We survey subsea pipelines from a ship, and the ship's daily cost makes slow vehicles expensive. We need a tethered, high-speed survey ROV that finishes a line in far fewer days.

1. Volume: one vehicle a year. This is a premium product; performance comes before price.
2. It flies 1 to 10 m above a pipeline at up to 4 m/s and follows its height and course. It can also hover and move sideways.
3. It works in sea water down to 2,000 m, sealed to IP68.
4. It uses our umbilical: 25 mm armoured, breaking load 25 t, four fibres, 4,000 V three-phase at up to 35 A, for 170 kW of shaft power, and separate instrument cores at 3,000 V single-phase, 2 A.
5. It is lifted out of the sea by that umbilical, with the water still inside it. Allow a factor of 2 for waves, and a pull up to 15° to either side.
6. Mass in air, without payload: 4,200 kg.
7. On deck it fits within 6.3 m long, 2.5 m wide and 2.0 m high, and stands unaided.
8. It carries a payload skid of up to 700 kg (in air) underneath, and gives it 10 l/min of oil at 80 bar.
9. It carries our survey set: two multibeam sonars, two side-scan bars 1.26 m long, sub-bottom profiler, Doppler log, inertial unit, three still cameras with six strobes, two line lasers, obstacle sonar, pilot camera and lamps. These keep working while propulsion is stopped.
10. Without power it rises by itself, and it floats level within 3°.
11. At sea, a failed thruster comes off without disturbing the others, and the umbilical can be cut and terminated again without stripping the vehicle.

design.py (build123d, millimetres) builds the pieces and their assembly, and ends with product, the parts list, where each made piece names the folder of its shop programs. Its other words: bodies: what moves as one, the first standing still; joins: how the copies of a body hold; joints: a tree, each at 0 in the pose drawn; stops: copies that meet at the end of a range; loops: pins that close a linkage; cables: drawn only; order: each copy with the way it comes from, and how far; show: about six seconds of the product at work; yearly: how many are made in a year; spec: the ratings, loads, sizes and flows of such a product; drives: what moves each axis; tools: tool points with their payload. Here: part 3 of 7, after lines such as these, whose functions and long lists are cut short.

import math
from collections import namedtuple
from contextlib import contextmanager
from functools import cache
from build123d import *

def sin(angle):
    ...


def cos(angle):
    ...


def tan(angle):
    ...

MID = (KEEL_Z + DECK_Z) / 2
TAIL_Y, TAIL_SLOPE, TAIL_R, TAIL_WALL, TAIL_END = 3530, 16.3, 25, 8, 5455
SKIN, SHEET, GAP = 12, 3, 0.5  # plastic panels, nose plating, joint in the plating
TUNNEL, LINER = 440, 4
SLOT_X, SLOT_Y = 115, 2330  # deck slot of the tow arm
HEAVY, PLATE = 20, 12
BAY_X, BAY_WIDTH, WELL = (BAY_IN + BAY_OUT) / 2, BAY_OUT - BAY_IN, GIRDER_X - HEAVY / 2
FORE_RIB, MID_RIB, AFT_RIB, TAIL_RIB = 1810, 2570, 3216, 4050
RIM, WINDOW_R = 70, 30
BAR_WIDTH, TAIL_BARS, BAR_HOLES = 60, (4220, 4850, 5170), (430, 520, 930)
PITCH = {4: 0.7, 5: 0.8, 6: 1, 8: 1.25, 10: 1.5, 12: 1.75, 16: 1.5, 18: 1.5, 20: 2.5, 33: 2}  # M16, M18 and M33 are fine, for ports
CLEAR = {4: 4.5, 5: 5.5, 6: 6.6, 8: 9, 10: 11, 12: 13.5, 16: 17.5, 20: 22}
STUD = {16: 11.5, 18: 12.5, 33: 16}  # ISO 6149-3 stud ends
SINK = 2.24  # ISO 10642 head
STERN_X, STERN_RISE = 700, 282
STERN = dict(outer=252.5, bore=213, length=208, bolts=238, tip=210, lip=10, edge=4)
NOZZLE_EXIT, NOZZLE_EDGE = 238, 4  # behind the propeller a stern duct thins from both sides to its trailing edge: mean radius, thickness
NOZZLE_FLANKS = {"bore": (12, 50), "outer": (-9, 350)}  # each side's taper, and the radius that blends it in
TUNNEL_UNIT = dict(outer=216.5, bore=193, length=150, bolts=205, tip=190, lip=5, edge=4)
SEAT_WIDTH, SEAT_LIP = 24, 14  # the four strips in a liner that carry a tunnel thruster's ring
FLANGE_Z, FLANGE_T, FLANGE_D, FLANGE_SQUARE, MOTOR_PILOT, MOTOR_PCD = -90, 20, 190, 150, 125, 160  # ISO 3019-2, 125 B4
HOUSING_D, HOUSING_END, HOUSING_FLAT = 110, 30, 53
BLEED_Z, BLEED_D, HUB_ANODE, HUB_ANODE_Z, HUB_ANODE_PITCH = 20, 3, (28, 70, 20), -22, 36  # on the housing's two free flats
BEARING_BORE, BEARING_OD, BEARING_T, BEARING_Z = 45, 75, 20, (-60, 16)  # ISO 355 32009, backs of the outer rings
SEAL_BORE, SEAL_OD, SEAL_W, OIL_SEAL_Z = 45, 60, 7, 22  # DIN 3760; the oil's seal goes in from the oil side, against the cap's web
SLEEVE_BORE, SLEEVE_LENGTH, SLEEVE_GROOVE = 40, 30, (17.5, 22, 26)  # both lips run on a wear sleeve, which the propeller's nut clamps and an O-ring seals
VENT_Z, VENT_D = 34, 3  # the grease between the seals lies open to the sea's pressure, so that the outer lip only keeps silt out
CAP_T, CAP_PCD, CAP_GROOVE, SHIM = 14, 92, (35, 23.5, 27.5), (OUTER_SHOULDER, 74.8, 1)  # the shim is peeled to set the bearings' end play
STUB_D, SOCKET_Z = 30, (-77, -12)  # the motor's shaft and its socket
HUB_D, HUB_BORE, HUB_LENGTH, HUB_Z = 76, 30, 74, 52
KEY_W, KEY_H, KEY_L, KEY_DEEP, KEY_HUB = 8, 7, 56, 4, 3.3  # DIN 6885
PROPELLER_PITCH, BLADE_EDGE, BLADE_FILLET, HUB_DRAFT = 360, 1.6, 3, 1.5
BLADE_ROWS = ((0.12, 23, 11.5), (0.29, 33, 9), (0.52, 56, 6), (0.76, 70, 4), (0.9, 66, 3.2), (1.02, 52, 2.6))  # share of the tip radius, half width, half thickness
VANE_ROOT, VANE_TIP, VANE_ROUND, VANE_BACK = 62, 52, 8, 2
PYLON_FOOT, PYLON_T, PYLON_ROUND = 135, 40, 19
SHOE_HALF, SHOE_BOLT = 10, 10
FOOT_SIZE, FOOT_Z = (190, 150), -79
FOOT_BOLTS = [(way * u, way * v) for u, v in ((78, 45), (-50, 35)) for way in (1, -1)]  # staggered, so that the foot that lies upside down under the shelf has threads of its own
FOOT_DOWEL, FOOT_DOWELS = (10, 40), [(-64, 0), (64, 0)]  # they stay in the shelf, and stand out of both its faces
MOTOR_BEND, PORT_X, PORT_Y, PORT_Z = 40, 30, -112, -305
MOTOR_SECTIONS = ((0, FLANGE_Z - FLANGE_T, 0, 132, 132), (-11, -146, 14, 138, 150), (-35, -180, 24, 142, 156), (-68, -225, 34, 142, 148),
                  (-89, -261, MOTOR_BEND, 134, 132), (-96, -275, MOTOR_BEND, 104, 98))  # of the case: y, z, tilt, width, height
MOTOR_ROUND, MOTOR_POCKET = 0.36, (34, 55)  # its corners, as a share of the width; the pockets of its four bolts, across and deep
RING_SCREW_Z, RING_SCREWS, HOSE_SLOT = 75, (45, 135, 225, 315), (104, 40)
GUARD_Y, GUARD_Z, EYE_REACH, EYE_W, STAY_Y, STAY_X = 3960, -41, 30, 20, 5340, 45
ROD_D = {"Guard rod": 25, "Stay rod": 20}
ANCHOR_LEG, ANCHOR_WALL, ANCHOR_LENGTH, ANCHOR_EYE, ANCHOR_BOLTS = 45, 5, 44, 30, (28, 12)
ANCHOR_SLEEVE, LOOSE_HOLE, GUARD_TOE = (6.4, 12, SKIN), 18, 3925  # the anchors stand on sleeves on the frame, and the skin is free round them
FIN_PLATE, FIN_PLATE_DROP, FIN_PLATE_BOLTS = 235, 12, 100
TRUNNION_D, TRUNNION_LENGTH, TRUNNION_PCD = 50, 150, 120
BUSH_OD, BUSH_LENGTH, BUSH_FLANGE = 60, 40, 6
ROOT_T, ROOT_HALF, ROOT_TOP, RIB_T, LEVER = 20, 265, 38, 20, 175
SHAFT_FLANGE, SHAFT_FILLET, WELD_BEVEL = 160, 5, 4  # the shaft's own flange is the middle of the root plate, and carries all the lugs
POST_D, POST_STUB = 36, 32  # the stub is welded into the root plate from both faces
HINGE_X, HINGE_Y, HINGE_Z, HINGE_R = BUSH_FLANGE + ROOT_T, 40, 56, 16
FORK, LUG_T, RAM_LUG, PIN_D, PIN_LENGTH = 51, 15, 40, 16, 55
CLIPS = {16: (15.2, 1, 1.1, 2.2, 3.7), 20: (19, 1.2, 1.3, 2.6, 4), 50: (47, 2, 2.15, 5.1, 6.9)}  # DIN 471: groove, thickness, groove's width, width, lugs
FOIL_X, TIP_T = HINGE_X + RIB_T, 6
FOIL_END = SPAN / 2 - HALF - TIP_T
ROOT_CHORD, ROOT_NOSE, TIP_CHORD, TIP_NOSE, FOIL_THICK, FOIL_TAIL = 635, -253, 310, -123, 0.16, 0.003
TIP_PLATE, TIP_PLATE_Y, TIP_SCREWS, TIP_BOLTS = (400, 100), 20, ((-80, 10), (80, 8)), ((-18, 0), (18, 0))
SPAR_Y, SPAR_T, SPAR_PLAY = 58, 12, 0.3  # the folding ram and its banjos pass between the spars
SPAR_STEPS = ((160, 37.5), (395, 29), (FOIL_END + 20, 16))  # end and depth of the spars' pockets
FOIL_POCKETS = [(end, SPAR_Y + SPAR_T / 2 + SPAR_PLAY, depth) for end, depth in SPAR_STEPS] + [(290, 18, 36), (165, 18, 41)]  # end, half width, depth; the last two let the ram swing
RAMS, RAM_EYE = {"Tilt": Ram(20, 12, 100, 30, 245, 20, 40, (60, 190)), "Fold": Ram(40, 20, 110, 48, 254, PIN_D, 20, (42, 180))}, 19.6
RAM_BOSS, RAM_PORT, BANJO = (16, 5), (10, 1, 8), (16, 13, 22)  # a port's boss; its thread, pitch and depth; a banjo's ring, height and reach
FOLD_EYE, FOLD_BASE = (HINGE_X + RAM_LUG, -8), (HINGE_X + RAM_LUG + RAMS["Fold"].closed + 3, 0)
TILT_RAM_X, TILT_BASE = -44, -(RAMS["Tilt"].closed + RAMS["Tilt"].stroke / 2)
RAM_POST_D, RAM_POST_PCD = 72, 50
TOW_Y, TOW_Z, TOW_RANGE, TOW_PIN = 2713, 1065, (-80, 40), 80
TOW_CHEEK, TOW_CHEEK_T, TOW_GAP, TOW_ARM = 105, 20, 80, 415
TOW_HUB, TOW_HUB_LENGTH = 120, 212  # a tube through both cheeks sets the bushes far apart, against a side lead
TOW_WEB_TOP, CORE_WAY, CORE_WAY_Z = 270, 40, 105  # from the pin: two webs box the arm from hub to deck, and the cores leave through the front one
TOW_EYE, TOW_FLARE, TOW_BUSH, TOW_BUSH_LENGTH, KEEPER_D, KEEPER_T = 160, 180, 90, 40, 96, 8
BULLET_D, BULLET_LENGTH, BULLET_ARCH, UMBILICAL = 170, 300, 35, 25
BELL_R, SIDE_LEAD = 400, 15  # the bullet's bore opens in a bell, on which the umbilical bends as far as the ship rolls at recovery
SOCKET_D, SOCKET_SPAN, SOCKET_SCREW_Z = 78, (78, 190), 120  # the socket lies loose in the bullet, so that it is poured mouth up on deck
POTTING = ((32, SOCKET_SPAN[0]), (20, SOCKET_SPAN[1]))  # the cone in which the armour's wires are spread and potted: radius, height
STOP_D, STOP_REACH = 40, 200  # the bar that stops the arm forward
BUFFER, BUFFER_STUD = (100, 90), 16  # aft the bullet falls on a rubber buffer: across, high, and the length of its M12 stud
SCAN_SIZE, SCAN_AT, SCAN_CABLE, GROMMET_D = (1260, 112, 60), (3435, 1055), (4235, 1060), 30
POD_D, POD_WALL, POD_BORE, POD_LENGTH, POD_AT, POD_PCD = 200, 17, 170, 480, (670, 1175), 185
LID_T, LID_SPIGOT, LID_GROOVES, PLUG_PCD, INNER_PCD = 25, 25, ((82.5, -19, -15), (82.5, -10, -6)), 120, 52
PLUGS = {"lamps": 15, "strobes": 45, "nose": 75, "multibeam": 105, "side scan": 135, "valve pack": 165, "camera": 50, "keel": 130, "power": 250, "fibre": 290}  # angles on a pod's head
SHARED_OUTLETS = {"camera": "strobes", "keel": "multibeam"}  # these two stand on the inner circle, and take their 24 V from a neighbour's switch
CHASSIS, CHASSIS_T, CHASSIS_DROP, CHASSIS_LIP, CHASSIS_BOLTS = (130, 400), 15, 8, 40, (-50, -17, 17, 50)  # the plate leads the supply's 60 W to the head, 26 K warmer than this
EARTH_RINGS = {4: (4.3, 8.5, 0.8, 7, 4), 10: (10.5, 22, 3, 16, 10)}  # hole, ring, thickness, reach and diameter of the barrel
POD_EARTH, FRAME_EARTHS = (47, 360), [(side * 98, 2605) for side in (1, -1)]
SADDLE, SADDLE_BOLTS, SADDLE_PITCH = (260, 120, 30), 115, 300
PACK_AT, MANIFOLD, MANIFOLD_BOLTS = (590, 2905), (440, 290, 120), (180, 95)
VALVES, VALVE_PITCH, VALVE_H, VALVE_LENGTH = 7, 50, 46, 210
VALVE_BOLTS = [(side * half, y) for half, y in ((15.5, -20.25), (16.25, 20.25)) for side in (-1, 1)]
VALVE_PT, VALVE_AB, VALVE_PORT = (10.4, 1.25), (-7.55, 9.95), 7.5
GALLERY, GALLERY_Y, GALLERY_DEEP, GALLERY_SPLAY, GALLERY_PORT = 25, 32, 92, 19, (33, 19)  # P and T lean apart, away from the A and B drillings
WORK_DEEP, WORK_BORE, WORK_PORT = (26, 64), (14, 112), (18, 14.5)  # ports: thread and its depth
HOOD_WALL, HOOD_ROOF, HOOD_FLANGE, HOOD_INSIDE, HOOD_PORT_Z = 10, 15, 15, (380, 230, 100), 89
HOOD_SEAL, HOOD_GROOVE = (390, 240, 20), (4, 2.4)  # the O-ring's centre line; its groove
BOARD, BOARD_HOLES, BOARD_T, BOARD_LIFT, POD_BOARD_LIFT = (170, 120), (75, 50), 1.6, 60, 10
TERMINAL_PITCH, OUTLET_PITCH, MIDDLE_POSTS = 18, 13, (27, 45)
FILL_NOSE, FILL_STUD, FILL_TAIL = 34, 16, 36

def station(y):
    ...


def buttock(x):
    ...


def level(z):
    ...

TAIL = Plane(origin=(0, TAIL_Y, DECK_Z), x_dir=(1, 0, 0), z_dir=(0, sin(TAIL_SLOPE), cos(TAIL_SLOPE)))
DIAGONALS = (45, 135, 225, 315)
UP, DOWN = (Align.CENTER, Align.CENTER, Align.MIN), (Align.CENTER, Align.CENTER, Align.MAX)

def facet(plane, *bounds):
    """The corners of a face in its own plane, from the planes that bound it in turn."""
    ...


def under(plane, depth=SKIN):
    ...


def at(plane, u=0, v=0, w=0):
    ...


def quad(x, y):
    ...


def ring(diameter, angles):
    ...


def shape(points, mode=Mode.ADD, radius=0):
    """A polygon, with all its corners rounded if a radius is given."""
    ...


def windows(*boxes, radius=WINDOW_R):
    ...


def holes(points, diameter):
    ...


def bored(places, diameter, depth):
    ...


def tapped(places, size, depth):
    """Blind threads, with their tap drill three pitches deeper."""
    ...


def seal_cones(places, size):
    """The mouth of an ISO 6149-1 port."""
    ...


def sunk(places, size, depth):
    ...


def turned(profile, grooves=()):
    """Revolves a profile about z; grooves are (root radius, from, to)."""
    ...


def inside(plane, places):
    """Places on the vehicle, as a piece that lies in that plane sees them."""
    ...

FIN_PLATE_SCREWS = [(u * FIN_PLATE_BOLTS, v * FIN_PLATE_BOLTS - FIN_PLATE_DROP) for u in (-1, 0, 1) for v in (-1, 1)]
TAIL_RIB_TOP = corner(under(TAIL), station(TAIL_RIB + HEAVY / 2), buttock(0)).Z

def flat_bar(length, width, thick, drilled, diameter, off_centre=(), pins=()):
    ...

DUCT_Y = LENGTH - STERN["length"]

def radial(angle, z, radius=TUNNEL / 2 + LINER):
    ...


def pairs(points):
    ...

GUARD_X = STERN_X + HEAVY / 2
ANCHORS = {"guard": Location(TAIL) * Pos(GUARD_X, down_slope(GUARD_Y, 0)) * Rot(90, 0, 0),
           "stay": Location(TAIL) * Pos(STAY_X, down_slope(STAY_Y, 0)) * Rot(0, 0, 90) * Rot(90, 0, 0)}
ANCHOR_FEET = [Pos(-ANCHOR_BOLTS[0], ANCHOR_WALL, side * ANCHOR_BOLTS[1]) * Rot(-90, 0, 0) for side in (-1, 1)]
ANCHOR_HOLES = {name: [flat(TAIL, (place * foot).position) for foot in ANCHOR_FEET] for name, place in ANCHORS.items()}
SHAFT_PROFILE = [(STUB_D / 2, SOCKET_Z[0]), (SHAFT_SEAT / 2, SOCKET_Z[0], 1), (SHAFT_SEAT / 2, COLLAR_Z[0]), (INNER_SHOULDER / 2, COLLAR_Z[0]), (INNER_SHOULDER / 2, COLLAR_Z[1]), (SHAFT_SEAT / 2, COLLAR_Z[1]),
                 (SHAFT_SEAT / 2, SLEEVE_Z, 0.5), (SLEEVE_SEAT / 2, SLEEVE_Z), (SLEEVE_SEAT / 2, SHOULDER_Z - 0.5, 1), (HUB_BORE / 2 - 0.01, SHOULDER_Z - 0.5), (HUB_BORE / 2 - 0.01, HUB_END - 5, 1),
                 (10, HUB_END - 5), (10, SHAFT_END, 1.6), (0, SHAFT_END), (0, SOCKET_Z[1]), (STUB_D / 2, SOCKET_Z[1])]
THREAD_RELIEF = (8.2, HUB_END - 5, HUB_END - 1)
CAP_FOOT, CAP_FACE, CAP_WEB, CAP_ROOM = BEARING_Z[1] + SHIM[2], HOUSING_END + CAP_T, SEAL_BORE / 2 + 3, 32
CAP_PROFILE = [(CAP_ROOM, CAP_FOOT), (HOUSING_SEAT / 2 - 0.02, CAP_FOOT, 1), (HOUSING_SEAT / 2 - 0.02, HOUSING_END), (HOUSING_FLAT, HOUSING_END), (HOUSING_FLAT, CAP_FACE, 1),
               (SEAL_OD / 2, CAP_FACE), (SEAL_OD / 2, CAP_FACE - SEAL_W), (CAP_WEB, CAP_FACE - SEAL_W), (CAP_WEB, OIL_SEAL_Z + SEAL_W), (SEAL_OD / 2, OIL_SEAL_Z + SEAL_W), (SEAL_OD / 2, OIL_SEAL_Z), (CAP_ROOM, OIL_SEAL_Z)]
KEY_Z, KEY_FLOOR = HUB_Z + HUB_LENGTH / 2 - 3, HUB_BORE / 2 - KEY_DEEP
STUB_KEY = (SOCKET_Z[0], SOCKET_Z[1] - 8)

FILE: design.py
def make_propeller_shaft():
    with BuildPart() as shaft:
        turned(SHAFT_PROFILE, [THREAD_RELIEF, SLEEVE_GROOVE])
        with BuildSketch(Plane.YZ.offset(KEY_FLOOR)):
            with Locations((0, KEY_Z)):
                SlotOverall(KEY_L, KEY_W, rotation=90)
        extrude(amount=2 * KEY_DEEP, mode=Mode.SUBTRACT)
        with Locations((0, 0, STUB_KEY[0])):
            Box(STUB_D / 2 + KEY_HUB, KEY_W, STUB_KEY[1] - STUB_KEY[0], align=(Align.MIN, Align.CENTER, Align.MIN), mode=Mode.SUBTRACT)
    return shaft.part


def make_seal_cap():
    with BuildPart() as cap:
        turned(CAP_PROFILE, [CAP_GROOVE])
        bored([(x, y, CAP_FACE) for x, y in ring(CAP_PCD, DIAGONALS)], CLEAR[6], CAP_T)
        bored([radial(a, BLEED_Z, HOUSING_FLAT) for a in range(0, 360, 90)], BLEED_D, HOUSING_FLAT - CAP_ROOM + 1)  # air goes out to the bleed screw, whichever way the cap sits
        bored([radial(a, VENT_Z, HOUSING_FLAT) for a in (0, 180)], VENT_D, HOUSING_FLAT - CAP_WEB + 1)
    return cap.part


def vane(reach, nose, shoe, thick=HEAVY, radius=VANE_ROUND):
    """A strut along x with rounded edges, and a rebate for the shoe at that radius."""
    with BuildPart() as strut:
        with BuildSketch():
            shape([(HOUSING_FLAT, -VANE_BACK), (HOUSING_FLAT, -VANE_ROOT + 2 * (nose > VANE_ROOT)), (reach, -nose), (reach, -VANE_BACK)])
        extrude(amount=thick / 2, both=True)
        fillet(strut.edges().filter_by(lambda e: e.bounding_box().size.X > 100), radius)
        with Locations((shoe, 0, 0)):
            Box(2 * SHOE_HALF + 2, 2 * HEAVY, 2 * thick, mode=Mode.SUBTRACT)
    return strut.part


GUARD_R = STERN["bolts"] - 6


def make_stern_vane():
    with BuildPart() as strut:
        add(vane(STERN["bolts"] + SHOE_HALF, VANE_TIP, STERN["bolts"]))
        bored([(GUARD_R, GUARD_Z, HEAVY / 2)], 8, HEAVY)
    return strut.part


def make_tunnel_vane():
    return vane(TUNNEL_UNIT["bolts"] + SHOE_HALF, VANE_TIP, TUNNEL_UNIT["bolts"])


PYLON_REACH = STERN_RISE - HEAVY / 2 - PLATE


def make_pylon():
    return vane(PYLON_REACH, PYLON_FOOT, STERN["bolts"], PYLON_T, PYLON_ROUND)


def make_pylon_foot():
    with BuildPart() as foot:
        with BuildSketch():
            RectangleRounded(*FOOT_SIZE, 15)
            holes(FOOT_BOLTS, CLEAR[12])
            holes(FOOT_DOWELS, FOOT_DOWEL[0] + 0.2)
        extrude(amount=PLATE)
    return foot.part


def shoe_bolts(unit, middle=90):
    return ring(2 * unit["bolts"], (middle - SHOE_BOLT, middle + SHOE_BOLT))


def shoe(unit):
    with BuildPart() as pad:
        with BuildSketch():
            SlotArc(Edge.make_circle(unit["bolts"], start_angle=90 - SHOE_BOLT - 1, end_angle=91 + SHOE_BOLT), 2 * SHOE_HALF)
        extrude(amount=-HEAVY)
        bored(shoe_bolts(unit), CLEAR[8], HEAVY)
    return pad.part


def make_stern_shoe():
    return shoe(STERN)


def make_tunnel_shoe():
    return shoe(TUNNEL_UNIT)


def ring_section():
    """A tunnel thruster's ring works both ways, and has a bell mouth at each end."""
    with BuildSketch() as section:
        with Locations((TUNNEL_UNIT["bore"], 0)):
            Rectangle(TUNNEL_UNIT["outer"] - TUNNEL_UNIT["bore"], TUNNEL_UNIT["length"], align=Align.MIN)
        fillet(section.vertices().group_by(Axis.X)[0], TUNNEL_UNIT["lip"])
        fillet(section.vertices().group_by(Axis.X)[-1], TUNNEL_UNIT["edge"])
    return section.sketch


def nozzle_flank(side):
    """The bore or the outside of a stern duct, from its mouth to its trailing edge."""
    (taper, blend), radius, length = NOZZLE_FLANKS[side], STERN[side], STERN["length"]
    end = NOZZLE_EXIT - math.copysign(NOZZLE_EDGE / 2, taper)
    return FilletPolyline((radius, 0), (radius, length - (end - radius) / tan(taper)), (end, length), radius=blend)


def nozzle_section():
    """A stern duct's foil: a bell mouth, a straight throat round the propeller, a diffuser and a fine trailing edge."""
    with BuildSketch() as section:
        with BuildLine():
            bore, outside = (nozzle_flank(side) for side in NOZZLE_FLANKS)
            for end in (0, 1):
                Line(bore @ end, outside @ end)
        make_face()
        for radius, rounding in ((STERN["bore"], STERN["lip"]), (STERN["outer"], STERN["edge"])):
            fillet(section.vertices().sort_by_distance((radius, 0))[0], rounding)
    return section.sketch


def duct(unit, section):
    revolve(Plane.XZ * section, Axis.Z)
    tapped([Pos(x, y) * Rot(180, 0, 0) for middle in (90, 270) for x, y in shoe_bolts(unit, middle)], 8, 24)


STERN_PLACES = [Location(Plane(origin=(side * STERN_X, DUCT_Y, MID + up * STERN_RISE), x_dir=(-up, 0, 0), z_dir=(0, 1, 0))) for up in (1, -1) for side in (1, -1)]
EYE_SEAT = Pos(EYE_W / 2, ANCHOR_EYE) * Rot(0, 90, 0)  # an eye beside its anchor


def stay_top():
    """Where the stay's eye lies on the duct: the rod leaves it at a tangent, square to the lower eye's bolt."""
    low, centre = (ANCHORS["stay"] * EYE_SEAT).position, Vector(STERN_X, 0, MID + STERN_RISE)
    reach = STERN["outer"] + EYE_W / 2
    angle = math.degrees(math.atan2(low.Z - centre.Z, low.X - centre.X) - math.acos(reach / math.hypot(low.X - centre.X, low.Z - centre.Z)))
    z = centre.Z + reach * sin(angle)
    return Vector(centre.X + reach * cos(angle), low.Y + (z - low.Z) * tan(TAIL_SLOPE), z), angle


STAY_TOP, STAY_ANGLE = stay_top()


def make_stern_duct():
    with BuildPart() as nozzle:
        duct(STERN, nozzle_section())
        tapped([radial(a, STAY_TOP.Y - DUCT_Y, STERN["outer"]) for a in (STAY_ANGLE, 180 - STAY_ANGLE)], 8, 24)
    return nozzle.part


def make_tunnel_ring():
    with BuildPart() as nozzle:
        duct(TUNNEL_UNIT, ring_section())
        tapped([radial(a, RING_SCREW_Z, TUNNEL_UNIT["outer"]) for a in RING_SCREWS], 8, 15)
    return nozzle.part


SEAT_R = math.sqrt(TUNNEL**2 - SEAT_WIDTH**2) / 2  # where a strip's back lies when its edges touch the liner


def make_ring_seat():  # set on a dummy ring for welding, so that the liner need not be round; its lip stops the ring
    with BuildPart() as seat:
        with BuildSketch(Plane.XZ) as section:
            shape([(0, TUNNEL_UNIT["length"]), (-SHEET, TUNNEL_UNIT["length"]), (-SHEET, 0), (-SEAT_LIP, 0), (-SEAT_LIP, -SHEET), (0, -SHEET)])
            fillet(section.vertices().sort_by_distance((0, -SHEET, 0))[0], 2 * SHEET)
            fillet(section.vertices().sort_by_distance((-SHEET, 0, 0))[0], SHEET)
        extrude(amount=SEAT_WIDTH / 2, both=True)
        bored([radial(0, RING_SCREW_Z, 0)], CLEAR[8], SHEET)
    return seat.part


def blade_rows(unit, hand):
    """For each section of a blade: radius, half width, rise at its edge, half thickness."""
    rows = []
    for share, half, thick in BLADE_ROWS:
        radius = share * unit["tip"]
        half *= max(unit["tip"] / STERN["tip"], share < 0.2)
        rows.append((radius, half, hand * half * PROPELLER_PITCH / (2 * math.pi * math.hypot(radius, 40)), thick))
    return rows


def hub_radius(z):
    return HUB_D / 2 - z * tan(HUB_DRAFT)


def propeller_casting(unit, hand):
    sections = []
    for r, half, rise, thick in blade_rows(unit, hand):
        lead, trail = ([(r, side * half, side * rise + up * BLADE_EDGE) for up in (1, -1)] for side in (1, -1))
        sections.append(Wire([Edge.make_spline([lead[0], (r, 0, thick), trail[0]], parameters=[0, 1, 2]), Edge.make_line(*trail),
                              Edge.make_spline([trail[1], (r, 0, -thick), lead[1]], parameters=[0, 1, 2]), Edge.make_line(*lead[::-1])]))
    blade = Solid.make_loft(sections) & Solid.make_cylinder(unit["tip"], 2 * HUB_LENGTH, Plane.XY.offset(-HUB_LENGTH))
    with BuildPart() as casting:
        Cone(hub_radius(-HUB_LENGTH / 2), hub_radius(HUB_LENGTH / 2), HUB_LENGTH, rotation=(0, 0, 30))
        with PolarLocations(0, 3, start_angle=90):
            add(blade)
        hub = casting.faces().filter_by(GeomType.CONE).sort_by(SortBy.AREA)[-1]
        fillet(hub.inner_wires().edges(), BLADE_FILLET)
    return casting.part


def propeller(unit, hand):
    casting = propeller_casting(unit, hand)
    with BuildPart() as screw:
        add(casting)
        Cylinder(HUB_BORE / 2, HUB_LENGTH, mode=Mode.SUBTRACT)
        Box(HUB_BORE / 2 + KEY_HUB, KEY_W, HUB_LENGTH, align=(Align.MIN, Align.CENTER, Align.CENTER), mode=Mode.SUBTRACT)
    return screw.part


def make_right_propeller():
    return propeller(STERN, 1)


def make_left_propeller():
    return propeller(STERN, -1)


def make_tunnel_propeller():
    return propeller(TUNNEL_UNIT, 1)


def make_stay_anchor():
    with BuildPart() as anchor:
        with BuildSketch():
            shape([(0, 0), (0, ANCHOR_LEG), (-ANCHOR_WALL, ANCHOR_LEG), (-ANCHOR_WALL, ANCHOR_WALL), (-ANCHOR_LEG, ANCHOR_WALL), (-ANCHOR_LEG, 0)])
        extrude(amount=ANCHOR_LENGTH / 2, both=True)
        bored([Pos(0, ANCHOR_EYE) * Rot(0, 90, 0)], CLEAR[8], ANCHOR_WALL)
        bored(ANCHOR_FEET, CLEAR[6], ANCHOR_WALL)
    return anchor.part


GUARD_PLANE = buttock(GUARD_X - ANCHOR_BOLTS[0])


def make_guard_bracket():  # on the tail rib
    with BuildPart() as bracket:
        with BuildSketch():
            shape(facet(GUARD_PLANE, station(GUARD_TOE), level(TAIL_RIB_TOP - 10), station(TAIL_RIB - HEAVY / 2), under(TAIL)))
            shape([(GUARD_TOE, TAIL_RIB_TOP - 10), (TAIL_RIB - HEAVY / 2, TAIL_RIB_TOP - 10), (TAIL_RIB - HEAVY / 2, TAIL_RIB_TOP - RIM)])
        extrude(amount=HEAVY / 2, both=True)
        tapped(inside(GUARD_PLANE, [at(TAIL, u, v, -SKIN) for u, v in ANCHOR_HOLES["guard"]]), 6, 20)
    return bracket.part


def make_stay_bearer():  # between the girders
    return flat_bar(2 * WELL, BAR_WIDTH, HEAVY, [u for u, _ in pairs(ANCHOR_HOLES["stay"])], 6)


RODS = {"Guard rod": ((ANCHORS["guard"] * EYE_SEAT).position, Vector(GUARD_X + EYE_W / 2, DUCT_Y + GUARD_Z, MID + STERN_RISE + GUARD_R)),
        "Stay rod": ((ANCHORS["stay"] * EYE_SEAT).position, STAY_TOP)}


def rod_length(name):
    return round((RODS[name][1] - RODS[name][0]).length - 2 * EYE_REACH, 1) - 0.2


def strut_rod(name):
    with BuildPart() as rod:
        Cylinder(ROD_D[name] / 2, rod_length(name))
        tapped([Rot(turn, 0, 0) * Pos(0, 0, rod_length(name) / 2) for turn in (0, 180)], 10, 24)
    return rod.part


def make_guard_rod():
    return strut_rod("Guard rod")


def make_stay_rod():
    return strut_rod("Stay rod")


TRUNNION_PROFILE = [(BUSH_OD / 2, -TRUNNION_LENGTH, 1), (45, -TRUNNION_LENGTH, 1), (45, -PLATE - 15), (75, -PLATE - 15), (75, -PLATE), (39.9, -PLATE), (39.9, 0, 1), (BUSH_OD / 2, 0, 1)]
CLIP_Z, SPIGOT_Z = -TRUNNION_LENGTH - BUSH_FLANGE - 0.2, TILT_RAM_X + 10
SPIGOT_CLIP = SPIGOT_Z - 20.2


def clip_groove(size, face):
    return CLIPS[size][0] / 2, face - CLIPS[size][2], face


JOURNAL_R, SPIGOT_R = TRUNNION_D / 2 - 0.2, RAMS["Tilt"].pin / 2 - 0.03  # the fin bushes close in by what they are pressed, and swell in the sea
FIN_SHAFT_PROFILE = [(8, CLIP_Z - 8), (JOURNAL_R, CLIP_Z - 8, 1), (JOURNAL_R, BUSH_FLANGE), (SHAFT_FLANGE / 2, BUSH_FLANGE, WELD_BEVEL), (SHAFT_FLANGE / 2, HINGE_X, WELD_BEVEL), (8, HINGE_X)]
CLIP_GROOVE, SPIGOT_GROOVE = clip_groove(TRUNNION_D, CLIP_Z), clip_groove(RAMS["Tilt"].pin, SPIGOT_CLIP)
SPIGOT = [(0, SPIGOT_CLIP - 5), (SPIGOT_R, SPIGOT_CLIP - 5, 1), (SPIGOT_R, SPIGOT_Z)]  # it carries an eye of the tilt ram
POST_PROFILE = [*SPIGOT, (POST_D / 2, SPIGOT_Z), (POST_D / 2, BUSH_FLANGE), (POST_STUB / 2 - 0.1, BUSH_FLANGE), (POST_STUB / 2 - 0.1, HINGE_X, WELD_BEVEL + 2), (0, HINGE_X)]
RAM_POST_PROFILE = [*SPIGOT, (RAM_POST_D / 2, SPIGOT_Z), (RAM_POST_D / 2, -SKIN - PLATE), (0, -SKIN - PLATE)]
RAM_POST_SCREWS = [Pos(x, y, SPIGOT_Z) * Rot(180, 0, 0) for x, y in ring(RAM_POST_PCD, DIAGONALS)]


def bush_profile(bore, seat, tight, rim, flange, length, mouth=0.5):
    return [(bore / 2, -length), ((seat + tight) / 2, -length, 1), ((seat + tight) / 2, 0), (rim / 2, 0), (rim / 2, flange), (bore / 2, flange, mouth)]


FIN_BUSH_PROFILE, INNER_BUSH_PROFILE = (bush_profile(TRUNNION_D, BUSH_OD, 0.09, 76, BUSH_FLANGE - 0.1, BUSH_LENGTH, mouth) for mouth in (SHAFT_FILLET, 0.5))


def lathe_piece(profile, grooves=()):
    with BuildPart() as piece:
        turned(profile, grooves)
    return piece.part


def make_fin_plate():
    with BuildPart() as plate:
        with BuildSketch():
            with Locations((0, -FIN_PLATE_DROP)):
                RectangleRounded(FIN_PLATE, FIN_PLATE, 10)
            holes([(0, 0)], 80.2)
        extrude(amount=-PLATE)
        sunk(FIN_PLATE_SCREWS + ring(TRUNNION_PCD, DIAGONALS), 10, PLATE)
    return plate.part


def make_trunnion():
    with BuildPart() as trunnion:
        turned(TRUNNION_PROFILE)
        bored([(x, y, -PLATE) for x, y in ring(TRUNNION_PCD, DIAGONALS)], 10, 15)
    return trunnion.part


def make_fin_bush():  # its mouth clears the shaft's fillet
    return lathe_piece(FIN_BUSH_PROFILE)


def make_inner_fin_bush():  # the circlip bears on it
    return lathe_piece(INNER_BUSH_PROFILE)


def make_fin_shaft():  # turned from one bar, so that the fin's moment crosses no seam into it; hollow for the folding ram's hoses
    with BuildPart() as shaft:
        turned(FIN_SHAFT_PROFILE, [CLIP_GROOVE])
        fillet(shaft.edges().filter_by(GeomType.CIRCLE).sort_by_distance((JOURNAL_R, 0, BUSH_FLANGE))[0], SHAFT_FILLET)
        split(bisect_by=Plane(origin=(0, ROOT_TOP, 0), z_dir=(0, 1, 0)), keep=Keep.BOTTOM)
    return shaft.part


def make_lever_post():
    return lathe_piece(POST_PROFILE, [SPIGOT_GROOVE])


def make_ram_post():
    with BuildPart() as post:
        turned(RAM_POST_PROFILE, [SPIGOT_GROOVE])
        sunk(RAM_POST_SCREWS, 8, HEAVY)
    return post.part


def make_root_plate():
    half = [(ROOT_HALF, ROOT_TOP), (ROOT_HALF, -10), (85, -55), (27, -LEVER - 8)]
    with BuildPart() as plate:
        with BuildSketch() as outline:
            shape(half + [(-u, v) for u, v in half[::-1]])
            with Locations((0, -LEVER)):
                Circle(math.hypot(27, 8))
            fillet(outline.vertices().filter_by(lambda v: -60 < v.Y < 0), 30)
            holes([(0, 0)], SHAFT_FLANGE + 0.2)
            holes([(0, -LEVER)], POST_STUB)
            holes([(0, -FIN_PLATE_BOLTS - FIN_PLATE_DROP)], 26)
        extrude(amount=ROOT_T)
    return plate.part


def hinge_lug(foot, thick, bore):
    with BuildPart() as lug:
        with BuildSketch():
            Circle(HINGE_R)
            shape([(0, 0), (0, ROOT_TOP - HINGE_Z), (foot, ROOT_TOP - HINGE_Z), (foot, 0)])
            holes([(0, 0)], bore)
        extrude(amount=thick / 2, both=True)
    return lug.part


def make_root_lug():
    return hinge_lug(-ROOT_T, LUG_T, PIN_D)


def make_fin_lug():
    return hinge_lug(RIB_T, HEAVY, PIN_D + 2)


def make_ram_lug():
    with BuildPart() as lug:
        with BuildSketch():
            Circle(HINGE_R)
            Rectangle(RAM_LUG, 2 * HINGE_R, align=(Align.MAX, Align.CENTER))
            holes([(0, 0)], PIN_D)
        extrude(amount=LUG_T / 2, both=True)
    return lug.part


def make_fin_rib():
    """The foil's root section, cut flat under the hinge and short of the trailing edge."""
    upper = foil_curve(*FOIL_ENDS[0])
    lower = upper.mirror(Plane.XY)
    foil = buttock(FOIL_X).to_local_coords(Face(Wire([upper, Edge.make_line(upper @ 1, lower @ 1), lower])))
    with BuildPart() as rib:
        with BuildSketch():
            add(foil)
            shape([(-ROOT_HALF, -ROOT_HALF), (ROOT_HALF, -ROOT_HALF), (ROOT_HALF, ROOT_TOP), (-ROOT_HALF, ROOT_TOP)], Mode.INTERSECT)
            windows((-33, 33, -37, 31), radius=3)
        extrude(amount=RIB_T / 2, both=True)
    return rib.part


def make_fin_spar():
    half = [(FOIL_X, SPAR_STEPS[0][1])]
    for (end, depth), (_, next_depth) in zip(SPAR_STEPS, SPAR_STEPS[1:]):
        half += [(end - 35, depth), (end - 8, next_depth)]
    half.append((FOIL_END, SPAR_STEPS[-1][1]))
    with BuildPart() as spar:
        with BuildSketch():
            shape([(u, way * (v - SPAR_PLAY)) for way in (-1, 1) for u, v in half[::-way]])
            holes([FOLD_EYE, FOLD_BASE], 28)  # the ram's pins go in here
        extrude(amount=SPAR_T / 2, both=True)
    return spar.part


def make_spar_bridge():
    return flat_bar(2 * SPAR_Y - SPAR_T, 50, HEAVY, (), 0)


def make_spar_end():
    return flat_bar(2 * SPAR_Y - SPAR_T, 30, HEAVY, (), 8, TIP_BOLTS)


def foil_points(chord, nose):
    """The upper side of a four-digit NACA section with a blunt trailing edge, as (y, z)."""
    shares = [(1 - cos(7.5 * k)) for k in range(13)]
    return [(nose + chord * s, chord * (5 * FOIL_THICK * (0.2969 * s**0.5 - 0.126 * s - 0.3516 * s**2 + 0.2843 * s**3 - 0.1015 * s**4) + FOIL_TAIL * s)) for s in shares]


def foil_curve(x, chord, nose):
    return Edge.make_spline([Vector(x, y, z) for y, z in foil_points(chord, nose)], parameters=list(range(13)))


FOIL_ENDS = (FOIL_X, ROOT_CHORD, ROOT_NOSE), (FOIL_END, TIP_CHORD, TIP_NOSE)


@cache
def make_upper_fin_shell():
    sections = []
    for x, chord, nose in FOIL_ENDS:
        curve, heel = foil_curve(x, chord, nose), Vector(x, nose + chord, 0)
        sections.append(Wire([curve, Edge.make_line(curve @ 1, heel), Edge.make_line(heel, curve @ 0)]))
    with BuildPart() as shell:
        add(Solid.make_loft(sections, ruled=True))
        for end, half, depth in FOIL_POCKETS:
            with BuildSketch():
                with Locations((end / 2, 0)):
                    RectangleRounded(end, 2 * half, 6)
            extrude(amount=depth, mode=Mode.SUBTRACT)
        tapped([at(buttock(FOIL_END), y, z) for y, z in TIP_SCREWS], 5, 14)
    return shell.part


def make_lower_fin_shell():
    return mirror(make_upper_fin_shell(), Plane.XY)


def make_tip_plate():
    with BuildPart() as plate:
        with BuildSketch():
            with Locations((TIP_PLATE_Y, 0)):
                Ellipse(TIP_PLATE[0] / 2, TIP_PLATE[1] / 2)
        extrude(amount=-TIP_T)
        sunk([(y, side * z) for y, z in TIP_SCREWS for side in (-1, 1)], 5, TIP_T)
        sunk(TIP_BOLTS, 8, TIP_T)
    return plate.part


BULLET_R = BULLET_D / 2
BULLET_BORE = UMBILICAL + 5
BULLET_PROFILE = [(SOCKET_D / 2, 0), (70, 0, 0), (BULLET_R, 45), (BULLET_R, 175), (68, 200), (68, 235), (BULLET_R, 235, 0), (BULLET_R, 245), (58, BULLET_LENGTH, 0),
                  (BULLET_BORE / 2, BULLET_LENGTH, 0), (BULLET_BORE / 2, SOCKET_SPAN[1], 0), (SOCKET_D / 2, SOCKET_SPAN[1])]
BELL_LIP = 2  # the chamfer at the bell's mouth
BELL_THROAT = (BULLET_BORE / 2, BULLET_LENGTH - BELL_LIP - BELL_R * sin(SIDE_LEAD))
BELL_MOUTH = (BULLET_BORE / 2 + BELL_R * (1 - cos(SIDE_LEAD)), BULLET_LENGTH - BELL_LIP)
SOCKET_R, SOCKET_SCREW = SOCKET_D / 2 - 0.1, radial(180, SOCKET_SCREW_Z, BULLET_R)
SOCKET_PROFILE = [(*POTTING[0], 0), (SOCKET_R, SOCKET_SPAN[0]), (SOCKET_R, SOCKET_SPAN[1], 1.5), (*POTTING[1], 0)]
SOCKET_GROOVE, SOCKET_SCREW_SEAT = (SOCKET_R - 2, SOCKET_SCREW_Z - 6, SOCKET_SCREW_Z + 6), 8  # for the tip of the screw that keeps it in; how deep that screw's head lies
HUB_HALF = TOW_HUB_LENGTH / 2
TOW_HUB_PROFILE = [(TOW_BUSH / 2, -HUB_HALF, 1), (TOW_HUB / 2, -HUB_HALF, 1), (TOW_HUB / 2, HUB_HALF, 1), (TOW_BUSH / 2, HUB_HALF, 1)]
TOW_BUSH_PROFILE = bush_profile(TOW_PIN, TOW_BUSH, 0.08, 108, SLOT_X - HUB_HALF - 0.5, TOW_BUSH_LENGTH)
TOW_WEB_FOOT = math.sqrt((TOW_HUB / 2)**2 - (TOW_CHEEK / 2 - PLATE)**2)  # a web's inner edge lies on the hub, and the open V is welded full
WALL_OUT, TOW_PIN_R = SLOT_X + HEAVY, TOW_PIN / 2 - 0.1  # the tow bushes close in by what they are pressed
TOW_PIN_PROFILE = [(0, -WALL_OUT + 0.5), (TOW_PIN_R, -WALL_OUT + 0.5, 2), (TOW_PIN_R, WALL_OUT), (KEEPER_D / 2, WALL_OUT), (KEEPER_D / 2, WALL_OUT + 10, 1), (0, WALL_OUT + 10)]


def make_tow_cheek():
    half = TOW_CHEEK / 2
    tangent = math.degrees(math.atan2(TOW_FLARE, half) - math.acos(TOW_EYE / 2 / math.hypot(half, TOW_FLARE)))
    edge = [*ring(TOW_EYE, [tangent]), (half, TOW_FLARE), (half, TOW_ARM)]
    with BuildPart() as cheek:
        with BuildSketch():
            Circle(TOW_EYE / 2)
            shape(edge + across(edge[::-1]))
            holes([(0, 0)], TOW_HUB + 0.2)
        extrude(amount=TOW_CHEEK_T / 2, both=True)
    return cheek.part


def make_tow_hub():  # its bore is finished after welding
    return lathe_piece(TOW_HUB_PROFILE)


def make_bullet():
    with BuildPart() as bullet:
        turned(BULLET_PROFILE)
        with BuildSketch(Plane.XZ):
            with BuildLine():
                RadiusArc(BELL_THROAT, BELL_MOUTH, BELL_R)
                Polyline(BELL_MOUTH, (BELL_MOUTH[0] + BELL_LIP, BULLET_LENGTH), (0, BULLET_LENGTH), (0, BELL_THROAT[1]), BELL_THROAT)
            make_face()
        revolve(axis=Axis.Z, mode=Mode.SUBTRACT)
        with BuildSketch(Plane.XZ):
            with Locations((0, BULLET_ARCH - TOW_GAP / 2)):
                SlotCenterToCenter(TOW_GAP, TOW_GAP, rotation=90)
        extrude(amount=BULLET_D, both=True, mode=Mode.SUBTRACT)
        bored([SOCKET_SCREW], 10, BULLET_R)
        bored([SOCKET_SCREW], 18, SOCKET_SCREW_SEAT + 2)
    return bullet.part


def make_armour_socket():
    return lathe_piece(SOCKET_PROFILE, [SOCKET_GROOVE])


def make_tow_web():
    with BuildPart() as web:
        with BuildSketch():
            with Locations((0, TOW_WEB_FOOT)):
                Rectangle(TOW_GAP, TOW_WEB_TOP - TOW_WEB_FOOT, align=(Align.CENTER, Align.MIN))
            holes([(0, CORE_WAY_Z)], CORE_WAY)
        extrude(amount=-PLATE)
    return web.part


def make_tow_bush():
    return lathe_piece(TOW_BUSH_PROFILE)


def make_tow_pin():
    with BuildPart() as pin:
        turned(TOW_PIN_PROFILE)
        tapped([Pos(0, 0, -WALL_OUT + 0.5) * Rot(180, 0, 0)], 12, 26)
    return pin.part


def make_pin_keeper():
    with BuildPart() as keeper:
        with BuildSketch():
            Circle(KEEPER_D / 2)
            holes([(0, 0)], CLEAR[12])
        extrude(amount=KEEPER_T)
    return keeper.part


def make_tow_stop():
    with BuildPart() as stop:
        Cylinder(STOP_D / 2, 2 * SLOT_X)
    return stop.part


def make_tow_buffer():  # bought
    with BuildPart() as buffer:
        Cylinder(BUFFER[0] / 2, BUFFER[1], align=UP)
        Cylinder(12 / 2, BUFFER_STUD, align=DOWN)
    return buffer.part


# ================================================================ pods and valve packs
POD_R, POD_IN, POD_HALF = POD_D / 2, POD_D / 2 - POD_WALL, POD_LENGTH / 2
POD_PROFILE = [(POD_BORE / 2, -POD_HALF, 1.5), (POD_R, -POD_HALF, 1), (POD_R, POD_HALF, 1), (POD_BORE / 2, POD_HALF, 1.5), (POD_BORE / 2, POD_HALF - 30), (POD_IN, POD_HALF - 30, 0),
               (POD_IN, 30 - POD_HALF, 0), (POD_BORE / 2, 30 - POD_HALF)]
SADDLE_R = POD_R - 3
SADDLE_GROOVES = [(SADDLE_R, z - SADDLE[2] / 2 - 0.2, z + SADDLE[2] / 2 + 0.2) for z in (-SADDLE_PITCH / 2, SADDLE_PITCH / 2)]
LID_PROFILE = [(0, -LID_SPIGOT), (POD_BORE / 2 - 0.04, -LID_SPIGOT, 1.5), (POD_BORE / 2 - 0.04, 0), (POD_R, 0), (POD_R, LID_T, 1), (0, LID_T)]
LID_SCREWS, JACK_SCREWS = ring(POD_PCD, range(0, 360, 60)), ring(POD_PCD, (30, 210))  # two of a lid's screws, turned into the empty threads, lift it out
CHASSIS_SCREWS = [(x, -CHASSIS_DROP - CHASSIS_LIP + 12) for x in CHASSIS_BOLTS]
POD_UNITS = {"Pod supply": (255, (88, 200, 40), -1), "Fibre multiplexer": (70, (90, 110, 30), -1), "Lamp switch": (60, (90, 90, 30), 1)}  # along the chassis, size, and above or below it
UNIT_SCREWS = {"Pod supply": quad(30, 85), "Fibre multiplexer": [(-30, 45), (30, -45)], "Lamp switch": [(-30, -35), (30, 35)]}  # from the middle of each
POD_BOARD_Y = 220

def make_pod_tube():
    with BuildPart() as tube:
        turned(POD_PROFILE, SADDLE_GROOVES)
        tapped([Rot(turn, 0, 0) * Pos(x, y, POD_HALF) for turn in (0, 180) for x, y in LID_SCREWS], 6, 15)
    return tube.part


@cache
def pod_lid():
    with BuildPart() as lid:
        turned(LID_PROFILE, LID_GROOVES)
        bored([(x, y, LID_T) for x, y in LID_SCREWS], CLEAR[6], LID_T)
        bored([(x, y, LID_T) for x, y in JACK_SCREWS], 6, LID_T)
    return lid.part


def make_pod_base():  # its port takes the vacuum test before a dive, and lets the pod breathe before it is opened
    with BuildPart() as lid:
        add(pod_lid())
        tapped([(0, 0, LID_T)], *WORK_PORT)
        seal_cones([(0, 0, LID_T)], WORK_PORT[0])
        bored([(0, 0, LID_T)], 7, LID_T + LID_SPIGOT)
    return lid.part


def plug_at(name, side=1):
    return ring(INNER_PCD if name in SHARED_OUTLETS else PLUG_PCD, [90 + side * (PLUGS[name] - 90)])[0]


def make_pod_head():
    plugs = [(*plug_at(name), LID_T) for name in PLUGS]
    with BuildPart() as lid:
        add(pod_lid())
        bored(plugs, 16, 15)
        bored(plugs, 16 - PITCH[16], LID_T + LID_SPIGOT)
        tapped([Pos(x, y, -LID_SPIGOT) * Rot(180, 0, 0) for x, y in CHASSIS_SCREWS], 6, 12)
    return lid.part


def make_pod_chassis():
    width, length = CHASSIS
    with BuildPart() as chassis:
        with BuildSketch(Plane.YZ):
            shape([(0, 0), (0, -CHASSIS_T), (length - CHASSIS_T, -CHASSIS_T), (length - CHASSIS_T, -CHASSIS_LIP), (length, -CHASSIS_LIP), (length, 0)])
        extrude(amount=width / 2, both=True)
        units = [(u, POD_UNITS[name][0] + v) for name, screws in UNIT_SCREWS.items() for u, v in screws]
        bored(units + [(x, POD_BOARD_Y + y) for y, x in quad(*BOARD_HOLES)] + [POD_EARTH], 4, CHASSIS_T)
        bored([Pos(x, length, y + CHASSIS_DROP) * Rot(-90, 0, 0) for x, y in CHASSIS_SCREWS], CLEAR[6], CHASSIS_T)
    return chassis.part


def make_saddle():
    width, height, thick = SADDLE
    with BuildPart() as saddle:
        with BuildSketch():
            shape([(-width / 2, -height), (width / 2, -height), (width / 2, -0.5), (-width / 2, -0.5)])
            Circle(SADDLE_R, mode=Mode.SUBTRACT)
        extrude(amount=-thick)
        bored([Pos(side * SADDLE_BOLTS, -height, -thick / 2) * Rot(90, 0, 0) for side in (-1, 1)], CLEAR[10], height)
    return saddle.part


BOARD_POSTS = {"Pod board": quad(*BOARD_HOLES), "Valve board": quad(*BOARD_HOLES) + quad(*MIDDLE_POSTS)}


def bare_board(name):
    with BuildPart() as board:
        with BuildSketch():
            Rectangle(*BOARD)
            holes(BOARD_POSTS[name], 4.3)
        extrude(amount=BOARD_T)
    return board.part


def make_valve_board():
    return bare_board("Valve board")


def make_pod_board():
    return bare_board("Pod board")


STATIONS = [(VALVE_PITCH * (k - VALVES // 2), 1 if k % 2 else -1) for k in range(VALVES)]  # x, and the side of its two ports
RAM_STATIONS, BOW_STATION = {"Fold": 0, "Tilt": 6}, 2  # counted from inboard; the rams' taller stacks stand clear of the board, at its two ends
WORK_PORTS = [Pos(x, side * MANIFOLD[1] / 2, -deep) * Rot(-90 * side, 0, 0) for x, side in STATIONS for deep in WORK_DEEP]
HOOD_SCREWS = [*quad(75, 132.5), *quad(180, 132.5), *quad(207.5, 45)]
HOOD_OUTSIDE = (HOOD_INSIDE[0] + 2 * HOOD_WALL, HOOD_INSIDE[1] + 2 * HOOD_WALL, HOOD_INSIDE[2] + HOOD_ROOF)
HOOD_RIM = (HOOD_OUTSIDE[0] + 2 * HOOD_FLANGE, HOOD_OUTSIDE[1] + 2 * HOOD_FLANGE)
HOOD_PORTS, HOOD_OIL = ([Pos(side * HOOD_OUTSIDE[0] / 2, y, HOOD_PORT_Z) * Rot(0, 90 * side, 0) for side in (-1, 1)] for y in (-60, 70))
HOOD_BLEED = Pos(0, 0, HOOD_OUTSIDE[2])  # the stud of its valve ends within the roof, so that no air stays under it


def gallery_ends(end):
    return [Pos(end * MANIFOLD[0] / 2, side * GALLERY_Y, -GALLERY_DEEP) * Rot(0, 90 * end, 0) for side in (-1, 1)]


def make_manifold():
    with BuildPart() as block:
        Box(*MANIFOLD, align=DOWN)
        bored(gallery_ends(1), GALLERY, MANIFOLD[0])  # pressure and tank
        for places, (size, depth) in ((gallery_ends(1) + gallery_ends(-1), GALLERY_PORT), (WORK_PORTS, WORK_PORT)):
            tapped(places, size, depth)
            seal_cones(places, size)
        for k, (x, side) in enumerate(STATIONS):
            for way in (-1, 1):
                mouth, end = Vector(x + way * VALVE_PT[0], VALVE_PT[1]), Vector(x + way * GALLERY_SPLAY, way * GALLERY_Y, -GALLERY_DEEP)
                bored([at(Plane(origin=mouth, z_dir=mouth - end), w=2)], VALVE_PORT, (mouth - end).length + 2)
            for port, deep, y in zip(WORK_PORTS[2 * k:], WORK_DEEP, VALVE_AB[::-side]):
                bored([(x, y, 0)], VALVE_PORT, deep)
                bored([port], *WORK_BORE)
                with Locations(port * Pos(0, 0, -WORK_BORE[1])):  # the drill's point
                    Cone(0, WORK_BORE[0] / 2, WORK_BORE[0] / 2 / tan(59), align=DOWN, mode=Mode.SUBTRACT)
                bored([port], 9, MANIFOLD[1] / 2 - side * y + 6)
        tapped([(x + u, v, 0) for x, _ in STATIONS for u, v in VALVE_BOLTS], 5, 12)
        tapped(HOOD_SCREWS, 6, 12)
        tapped(BOARD_POSTS["Valve board"], 4, 12)
        tapped([Pos(x, y, -MANIFOLD[2]) * Rot(180, 0, 0) for x, y in quad(*MANIFOLD_BOLTS)], 10, 22)
    return block.part


def make_valve_hood():
    with BuildPart() as hood:
        with BuildSketch():
            RectangleRounded(*HOOD_RIM, 12)
            holes(HOOD_SCREWS, CLEAR[6])
        extrude(amount=HOOD_FLANGE)
        with BuildSketch():
            RectangleRounded(*HOOD_OUTSIDE[:2], 25)
        extrude(amount=HOOD_OUTSIDE[2])
        with BuildSketch():
            RectangleRounded(*HOOD_INSIDE[:2], 15)
        extrude(amount=HOOD_INSIDE[2], mode=Mode.SUBTRACT)
        with BuildSketch():
            for out, mode in ((HOOD_GROOVE[0], Mode.ADD), (-HOOD_GROOVE[0], Mode.SUBTRACT)):
                RectangleRounded(HOOD_SEAL[0] + out, HOOD_SEAL[1] + out, HOOD_SEAL[2] + out / 2, mode=mode)
        extrude(amount=HOOD_GROOVE[1], mode=Mode.SUBTRACT)
        bored(HOOD_PORTS, 16, HOOD_WALL)
        bored(HOOD_OIL, 18, HOOD_WALL)
        bored([HOOD_BLEED], 18, HOOD_ROOF)
        seal_cones([*HOOD_OIL, HOOD_BLEED], 18)
    return hood.part


# ================================================================ standard parts, A4 stainless
# Screws and tie rods in tapped holes go in with thread locker, which also parts them from the aluminium; it is not drawn
HEXAGON = {5: (8, 3.5, 4.7, 6.2), 6: (10, 4, 5.2, 7), 8: (13, 5.3, 6.8, 9.2), 10: (16, 6.4, 8.4, 11.4), 12: (18, 7.5, 10.8, 14.4), 20: (30, 12.5, 18, 24)}  # flats, head, nut, lock nut
CAP_HEAD = {4: 7, 5: 8.5, 6: 10, 8: 13, 10: 16, 12: 18, 16: 24}


def revolved(points):
    with BuildSketch(Plane.XZ) as half:
        shape(points)
    revolve(half.sketch, Axis.Z)


def hexagon(flats, z0, z1, mode=Mode.ADD):
    with BuildSketch(Plane.XY.offset(z0)) as section:
        RegularPolygon(flats / 2, 6, major_radius=False)
    extrude(section.sketch, amount=z1 - z0, mode=mode)


def shank(d, length, top=0):
    return [(0, -length), (d / 2 - 0.6, -length), (d / 2, 0.6 - length), (d / 2, top)]


def make_cap_screw(d, length):  # ISO 4762
    r = CAP_HEAD[d] / 2
    with BuildPart() as screw:
        revolved([*shank(d, length), (r, 0), (r, 0.9 * d), (r - 0.1 * d, d), (0, d)])
        hexagon(0.8 * d, 0.45 * d, d, Mode.SUBTRACT)
    return screw.part


def make_sunk_screw(d, length):  # ISO 10642
    with BuildPart() as screw:
        revolved([*shank(d, length, d / 2 - SINK * d / 2), (SINK * d / 2, 0), (0, 0)])
        hexagon(0.62 * d, -0.44 * d, 0, Mode.SUBTRACT)
    return screw.part


def make_button_screw(d, length, head):  # ISO 7380
    with BuildPart() as screw:
        revolved([*shank(d, length), (head / 2, 0), (head / 2, 0.08 * d), (0.42 * head, 0.28 * d), (0.21 * head, 0.55 * d), (0, 0.55 * d)])
        hexagon(0.6 * d, 0.15 * d, d, Mode.SUBTRACT)
    return screw.part


def make_hexagon_bolt(d, length):  # ISO 4017
    with BuildPart() as bolt:
        revolved([*shank(d, length), (0, 0)])
        hexagon(HEXAGON[d][0], 0, HEXAGON[d][1])
    return bolt.part


def make_tie_rod(length):
    with BuildPart() as rod:
        Cylinder(6, length, align=DOWN)
    return rod.part


def make_dowel(d, length):  # ISO 2338
    with BuildPart() as dowel:
        turned([(0, 0), (d / 2, 0, 1), (d / 2, length, 1), (0, length)])
    return dowel.part


def make_tapping_screw():  # ISO 7049, 4.8 x 16
    with BuildPart() as screw:
        revolved([(0, -16), (0.5, -16), (2.4, -12.2), (2.4, 0), (4.55, 0), (4.55, 2.3), (3.05, 4), (0, 4)])
    return screw.part


def make_lock_nut(d):  # ISO 7040
    flats, _, high, total = HEXAGON[d]
    with BuildPart() as nut:
        hexagon(flats, 0, high)
        revolved([(0, high), (0.47 * flats, high), (0.4 * flats, total), (0, total)])
        Cylinder(d / 2, total, align=UP, mode=Mode.SUBTRACT)
    return nut.part


def make_sleeve(bore, outside, length):
    with BuildPart() as sleeve:
        revolved([(bore / 2, 0), (outside / 2, 0), (outside / 2, length), (bore / 2, length)])
    return sleeve.part


def make_rivet(grip):
    with BuildPart() as rivet:
        revolved([(0, -grip - 3), (2.8, -grip - 2.1), (4.4, -grip), (2.5, -grip), (2.5, 0), (4.4, 0), (2.8, 2.1), (0, 3)])
    return rivet.part


def make_fin_pin():  # a headed pin with a groove for a circlip
    with BuildPart() as pin:
        turned([(0, -PIN_LENGTH), (PIN_D / 2 - 0.02, -PIN_LENGTH, 1), (PIN_D / 2 - 0.02, 0), (11, 0, 0), (11, 3), (0, 3)], [clip_groove(PIN_D, -FORK - 0.5)])
    return pin.part


def make_o_ring(bore):
    with BuildPart() as o_ring:
        Torus(bore / 2 + 1.5, 1.5)
    return o_ring.part


def make_hood_o_ring():
    with BuildPart() as o_ring:
        with BuildSketch(mode=Mode.PRIVATE) as line:
            RectangleRounded(*HOOD_SEAL)
        with BuildSketch(Plane.XZ):
            with Locations((HOOD_SEAL[0] / 2, 0)):
                Circle(1.5)
        sweep(path=line.sketch.wire())
    return o_ring.part


def make_circlip(size):  # DIN 471
    groove, thick, _, wide, lug = CLIPS[size]
    gap = 2 + groove / 11
    with BuildPart() as clip:
        with BuildSketch():
            with Locations((0, 0.2 * wide)):
                Circle(groove / 2 + 0.8 * wide)
            with Locations((0, -groove / 2)):
                Rectangle(3 * gap, 2 * lug)
            Circle(groove / 2 + lug, mode=Mode.INTERSECT)
            Circle(groove / 2, mode=Mode.SUBTRACT)
            Rectangle(gap, groove, align=(Align.CENTER, Align.MAX), mode=Mode.SUBTRACT)
        extrude(amount=thick)
    return clip.part


def make_key():
    with BuildPart() as key:
        with BuildSketch():
            SlotOverall(KEY_L, KEY_W, rotation=90)
        extrude(amount=KEY_H)
    return key.part


def make_bearing_cup():
    with BuildPart() as cup:
        revolved([(32, 0), (BEARING_OD / 2 - 1, 0), (BEARING_OD / 2, 1), (BEARING_OD / 2, 15.5), (36, 15.5)])
    return cup.part


def make_bearing_cone():
    with BuildPart() as cone:
        revolved([(BEARING_BORE / 2, 0), (26.5, 0), (26.5, 2), (32.47, 2), (35.95, 15.5), (30, 17), (30, BEARING_T), (BEARING_BORE / 2 + 1, BEARING_T), (BEARING_BORE / 2, BEARING_T - 1)])
    return cone.part


def make_shaft_seal():
    r, out = SEAL_BORE / 2, SEAL_OD / 2
    with BuildPart() as seal:
        revolved([(r + 1.5, 0), (out, 0), (out, SEAL_W), (out - 2, SEAL_W), (out - 2, 2), (r + 2.5, 2), (r + 2.5, 6.5), (r + 1.5, 6.5), (r, 5), (r + 1.5, 2)])
    return seal.part


def make_wear_sleeve():
    with BuildPart() as sleeve:
        turned([(SLEEVE_BORE / 2, 0), (SEAL_BORE / 2, 0, 0.3), (SEAL_BORE / 2, SLEEVE_LENGTH, 0.8), (SLEEVE_BORE / 2, SLEEVE_LENGTH, 0)])
    return sleeve.part


def make_grommet():
    r = GROMMET_D / 2 + 0.02
    with BuildPart() as grommet:
        revolved([(6, -SKIN), (r - 1, -SKIN), (r, 1 - SKIN), (r, 0), (18, 0), (17, 2), (7, 2), (6, 1)])
    return grommet.part


def make_earth_ring(size):
    hole, outside, thick, reach, barrel = EARTH_RINGS[size]
    with BuildPart() as terminal:
        with BuildSketch():
            Circle(outside / 2)
            Rectangle(reach + 0.6, 0.85 * barrel, align=(Align.MIN, Align.CENTER))
            holes([(0, 0)], hole)
        extrude(amount=thick)
        with BuildSketch(Plane.YZ.offset(reach)):
            with Locations((0, barrel / 2 + 0.05)):
                Circle(barrel / 2)
                Circle(barrel / 2 - thick, mode=Mode.SUBTRACT)
        extrude(amount=1.2 * barrel)
    return terminal.part


def make_stay_eye():
    with BuildPart() as eye:
        Cylinder(12, EYE_W)
        with Locations(Rot(0, 90, 0)):
            Cylinder(8, EYE_REACH + 0.1, align=UP)
            Cylinder(5, EYE_REACH + 20, align=UP)
        Cylinder(4.05, EYE_W, mode=Mode.SUBTRACT)
    return eye.part


def make_fitting(thread, flats, nose, length, bore=9):
    """A screw-in part with a hexagon: hose adapter, coupling, plug or bulkhead connector."""
    with BuildPart() as fitting:
        Cylinder(thread / 2, STUD[thread], align=DOWN)
        hexagon(flats, 0, 9)
        if nose:
            Cylinder(nose / 2, length, align=UP)
            Cylinder(bore / 2, 4 * length, mode=Mode.SUBTRACT)
    return fitting.part


def make_coupling(flats, nose):  # its stud goes through the panel, and ends in a tail for the hose
    with BuildPart() as coupling:
        Cylinder(8, FILL_STUD, align=DOWN)
        Cylinder(6, FILL_TAIL, align=DOWN)
        hexagon(flats, 0, 9)
        Cylinder(nose / 2, FILL_NOSE, align=UP)
        Cylinder(3, 4 * FILL_TAIL, mode=Mode.SUBTRACT)
    return coupling.part


# ================================================================ bought units, outsides and main moving parts only
def make_motor_case():
    with BuildPart() as case:
        for y, z, tilt, width, height in MOTOR_SECTIONS:
            with BuildSketch(Plane(Pos(0, y, z) * Rot(-tilt, 0, 0))):
                RectangleRounded(width, height, MOTOR_ROUND * width)
        loft()
        with BuildSketch(Plane.XY.offset(FLANGE_Z - FLANGE_T)):
            with PolarLocations(MOTOR_PCD, 4, start_angle=DIAGONALS[0]):
                SlotCenterToCenter(MOTOR_PCD, MOTOR_POCKET[0])
        extrude(amount=-MOTOR_POCKET[1], mode=Mode.SUBTRACT)
        with BuildSketch(Plane.XY.offset(FLANGE_Z)):
            Rectangle(FLANGE_SQUARE, FLANGE_SQUARE)
            Circle(FLANGE_D / 2, mode=Mode.INTERSECT)
            holes(ring(MOTOR_PCD, DIAGONALS), CLEAR[12])
        extrude(amount=-FLANGE_T)
        pilot, groove = MOTOR_PILOT / 2 - 0.03, MOTOR_PILOT / 2 - 2.5
        revolved([(0, FLANGE_Z), (pilot, FLANGE_Z), (pilot, FLANGE_Z + 2), (groove, FLANGE_Z + 2), (groove, FLANGE_Z + 6), (pilot, FLANGE_Z + 6), (pilot, FLANGE_Z + 9), (0, FLANGE_Z + 9)])
        for x, radius in ((-PORT_X, 12), (0, 7), (PORT_X, 12)):  # elbows: two working lines and the drain
            with Locations(Pos(x, PORT_Y, PORT_Z) * Rot(-90, 0, 0)):
                Cylinder(radius, 42, align=UP)
            with Locations(Pos(x, PORT_Y + 28, PORT_Z) * Rot(-MOTOR_BEND, 0, 0)):
                Cylinder(radius - 2, 40, align=UP)
        bored([(0, 0, FLANGE_Z + 9)], 35.1, 70)
        bored([(0, 0, FLANGE_Z - 30)], 50.1, 31)
    return case.part


def make_motor_shaft():
    with BuildPart() as shaft:
        revolved([(0, FLANGE_Z - 60.9), (25, FLANGE_Z - 60.9), (25, FLANGE_Z - 30.1), (17.5, FLANGE_Z - 30.1), (17.5, FLANGE_Z + 9), (STUB_D / 2 - 0.01, FLANGE_Z + 9), (STUB_D / 2 - 0.01, STUB_KEY[1]), (0, STUB_KEY[1])])
        with Locations((0, 0, sum(STUB_KEY) / 2)):
            Box(STUB_D / 2 + 3, KEY_W, 48, align=(Align.MIN, Align.CENTER, Align.CENTER))
    return shaft.part


ROD_NECK = 20


def ram_eye(x, neck, pin):
    with BuildSketch() as eye:
        with Locations((x, 0)):
            Circle(HINGE_R)
        with Locations((x + neck / 2, 0)):
            Rectangle(abs(neck) + 2, 22)
        holes([(x, 0)], pin + 0.03)
    extrude(eye.sketch, amount=RAM_EYE / 2, both=True)


def along_x(x0, x1, diameter, mode=Mode.ADD):
    with Locations(Pos(x0, 0, 0) * Rot(0, 90, 0)):
        Cylinder(diameter / 2, x1 - x0, align=UP, mode=mode)


def ram_ports(ram):
    return [Pos(x, 0, ram.tube / 2 + RAM_BOSS[1]) for x in ram.ports]


def make_banjo():  # with its hollow screw and two sealing washers
    across, high, reach = BANJO
    with BuildPart() as banjo:
        Cylinder(RAM_PORT[0] / 2, RAM_PORT[2] - 1, align=DOWN)
        Cylinder(across / 2, high, align=UP)
        hexagon(14, high, high + 5)
        with Locations(Pos(0, 0, high / 2) * Rot(0, 90, 0)):
            Cylinder(4, reach, align=UP)
    return banjo.part


def make_ram_barrel(ram):
    front = ram.closed - ROD_NECK - 12
    with BuildPart() as barrel:
        along_x(ram.neck, front, ram.tube)
        with Locations(*[(x, 0) for x in ram.ports]):
            Cylinder(RAM_BOSS[0] / 2, ram.tube / 2 + RAM_BOSS[1], align=UP)
        bored(ram_ports(ram), RAM_PORT[0], RAM_PORT[2])
        along_x(ram.neck + 14, ram.neck + 42 + ram.stroke, ram.bore, Mode.SUBTRACT)
        along_x(ram.neck + 14, front, ram.rod + 0.1, Mode.SUBTRACT)
        ram_eye(0, ram.neck, ram.pin)
    return barrel.part


def make_ram_rod(ram):
    with BuildPart() as rod:
        along_x(ram.neck + 15, ram.neck + 41, ram.bore - 0.1)
        along_x(ram.neck + 15, ram.closed - ROD_NECK, ram.rod)
        ram_eye(ram.closed, -ROD_NECK, ram.pin)
    return rod.part


MAIN_PUMP = dict(pilot=165.1, seal=160, shaft=44.45, key=11.11, stub=75, bolts=quad(112.25, 112.25), size=20, flange=22, screw=50, neck=95, body=280, length=390)  # SAE J744 E
AUX_PUMP = dict(pilot=82.55, seal=78, shaft=19.05, key=4.76, stub=50, bolts=[(-53, 0), (53, 0)], size=10, flange=15, screw=30, neck=70, body=110, length=150)  # SAE J744 A
PILOT_DEEP, PUMP_THREAD, PUMP_BLOCK = 12, 32, (100, 140)
PILOT_GROOVE = (-7, -3)  # an O-ring on each pilot keeps the motor's oil round the keyed shafts
SAFETY_BLOCK, SAFETY_BOLTS, SAFETY_THREAD = (106, 106, 80), quad(18.25, 39.7), (16, 35, 2)  # on the pressure port, ISO 6162-2 DN 38, with its four M16: size, depth, pitch
COIL_CAN, CAN_PORT_Z, CAN_PLUG, CAN_NIPPLE = (50, 60), 40, 45, 35  # a coil's oil-filled cover; its connector along x, its compensation nipple opposite
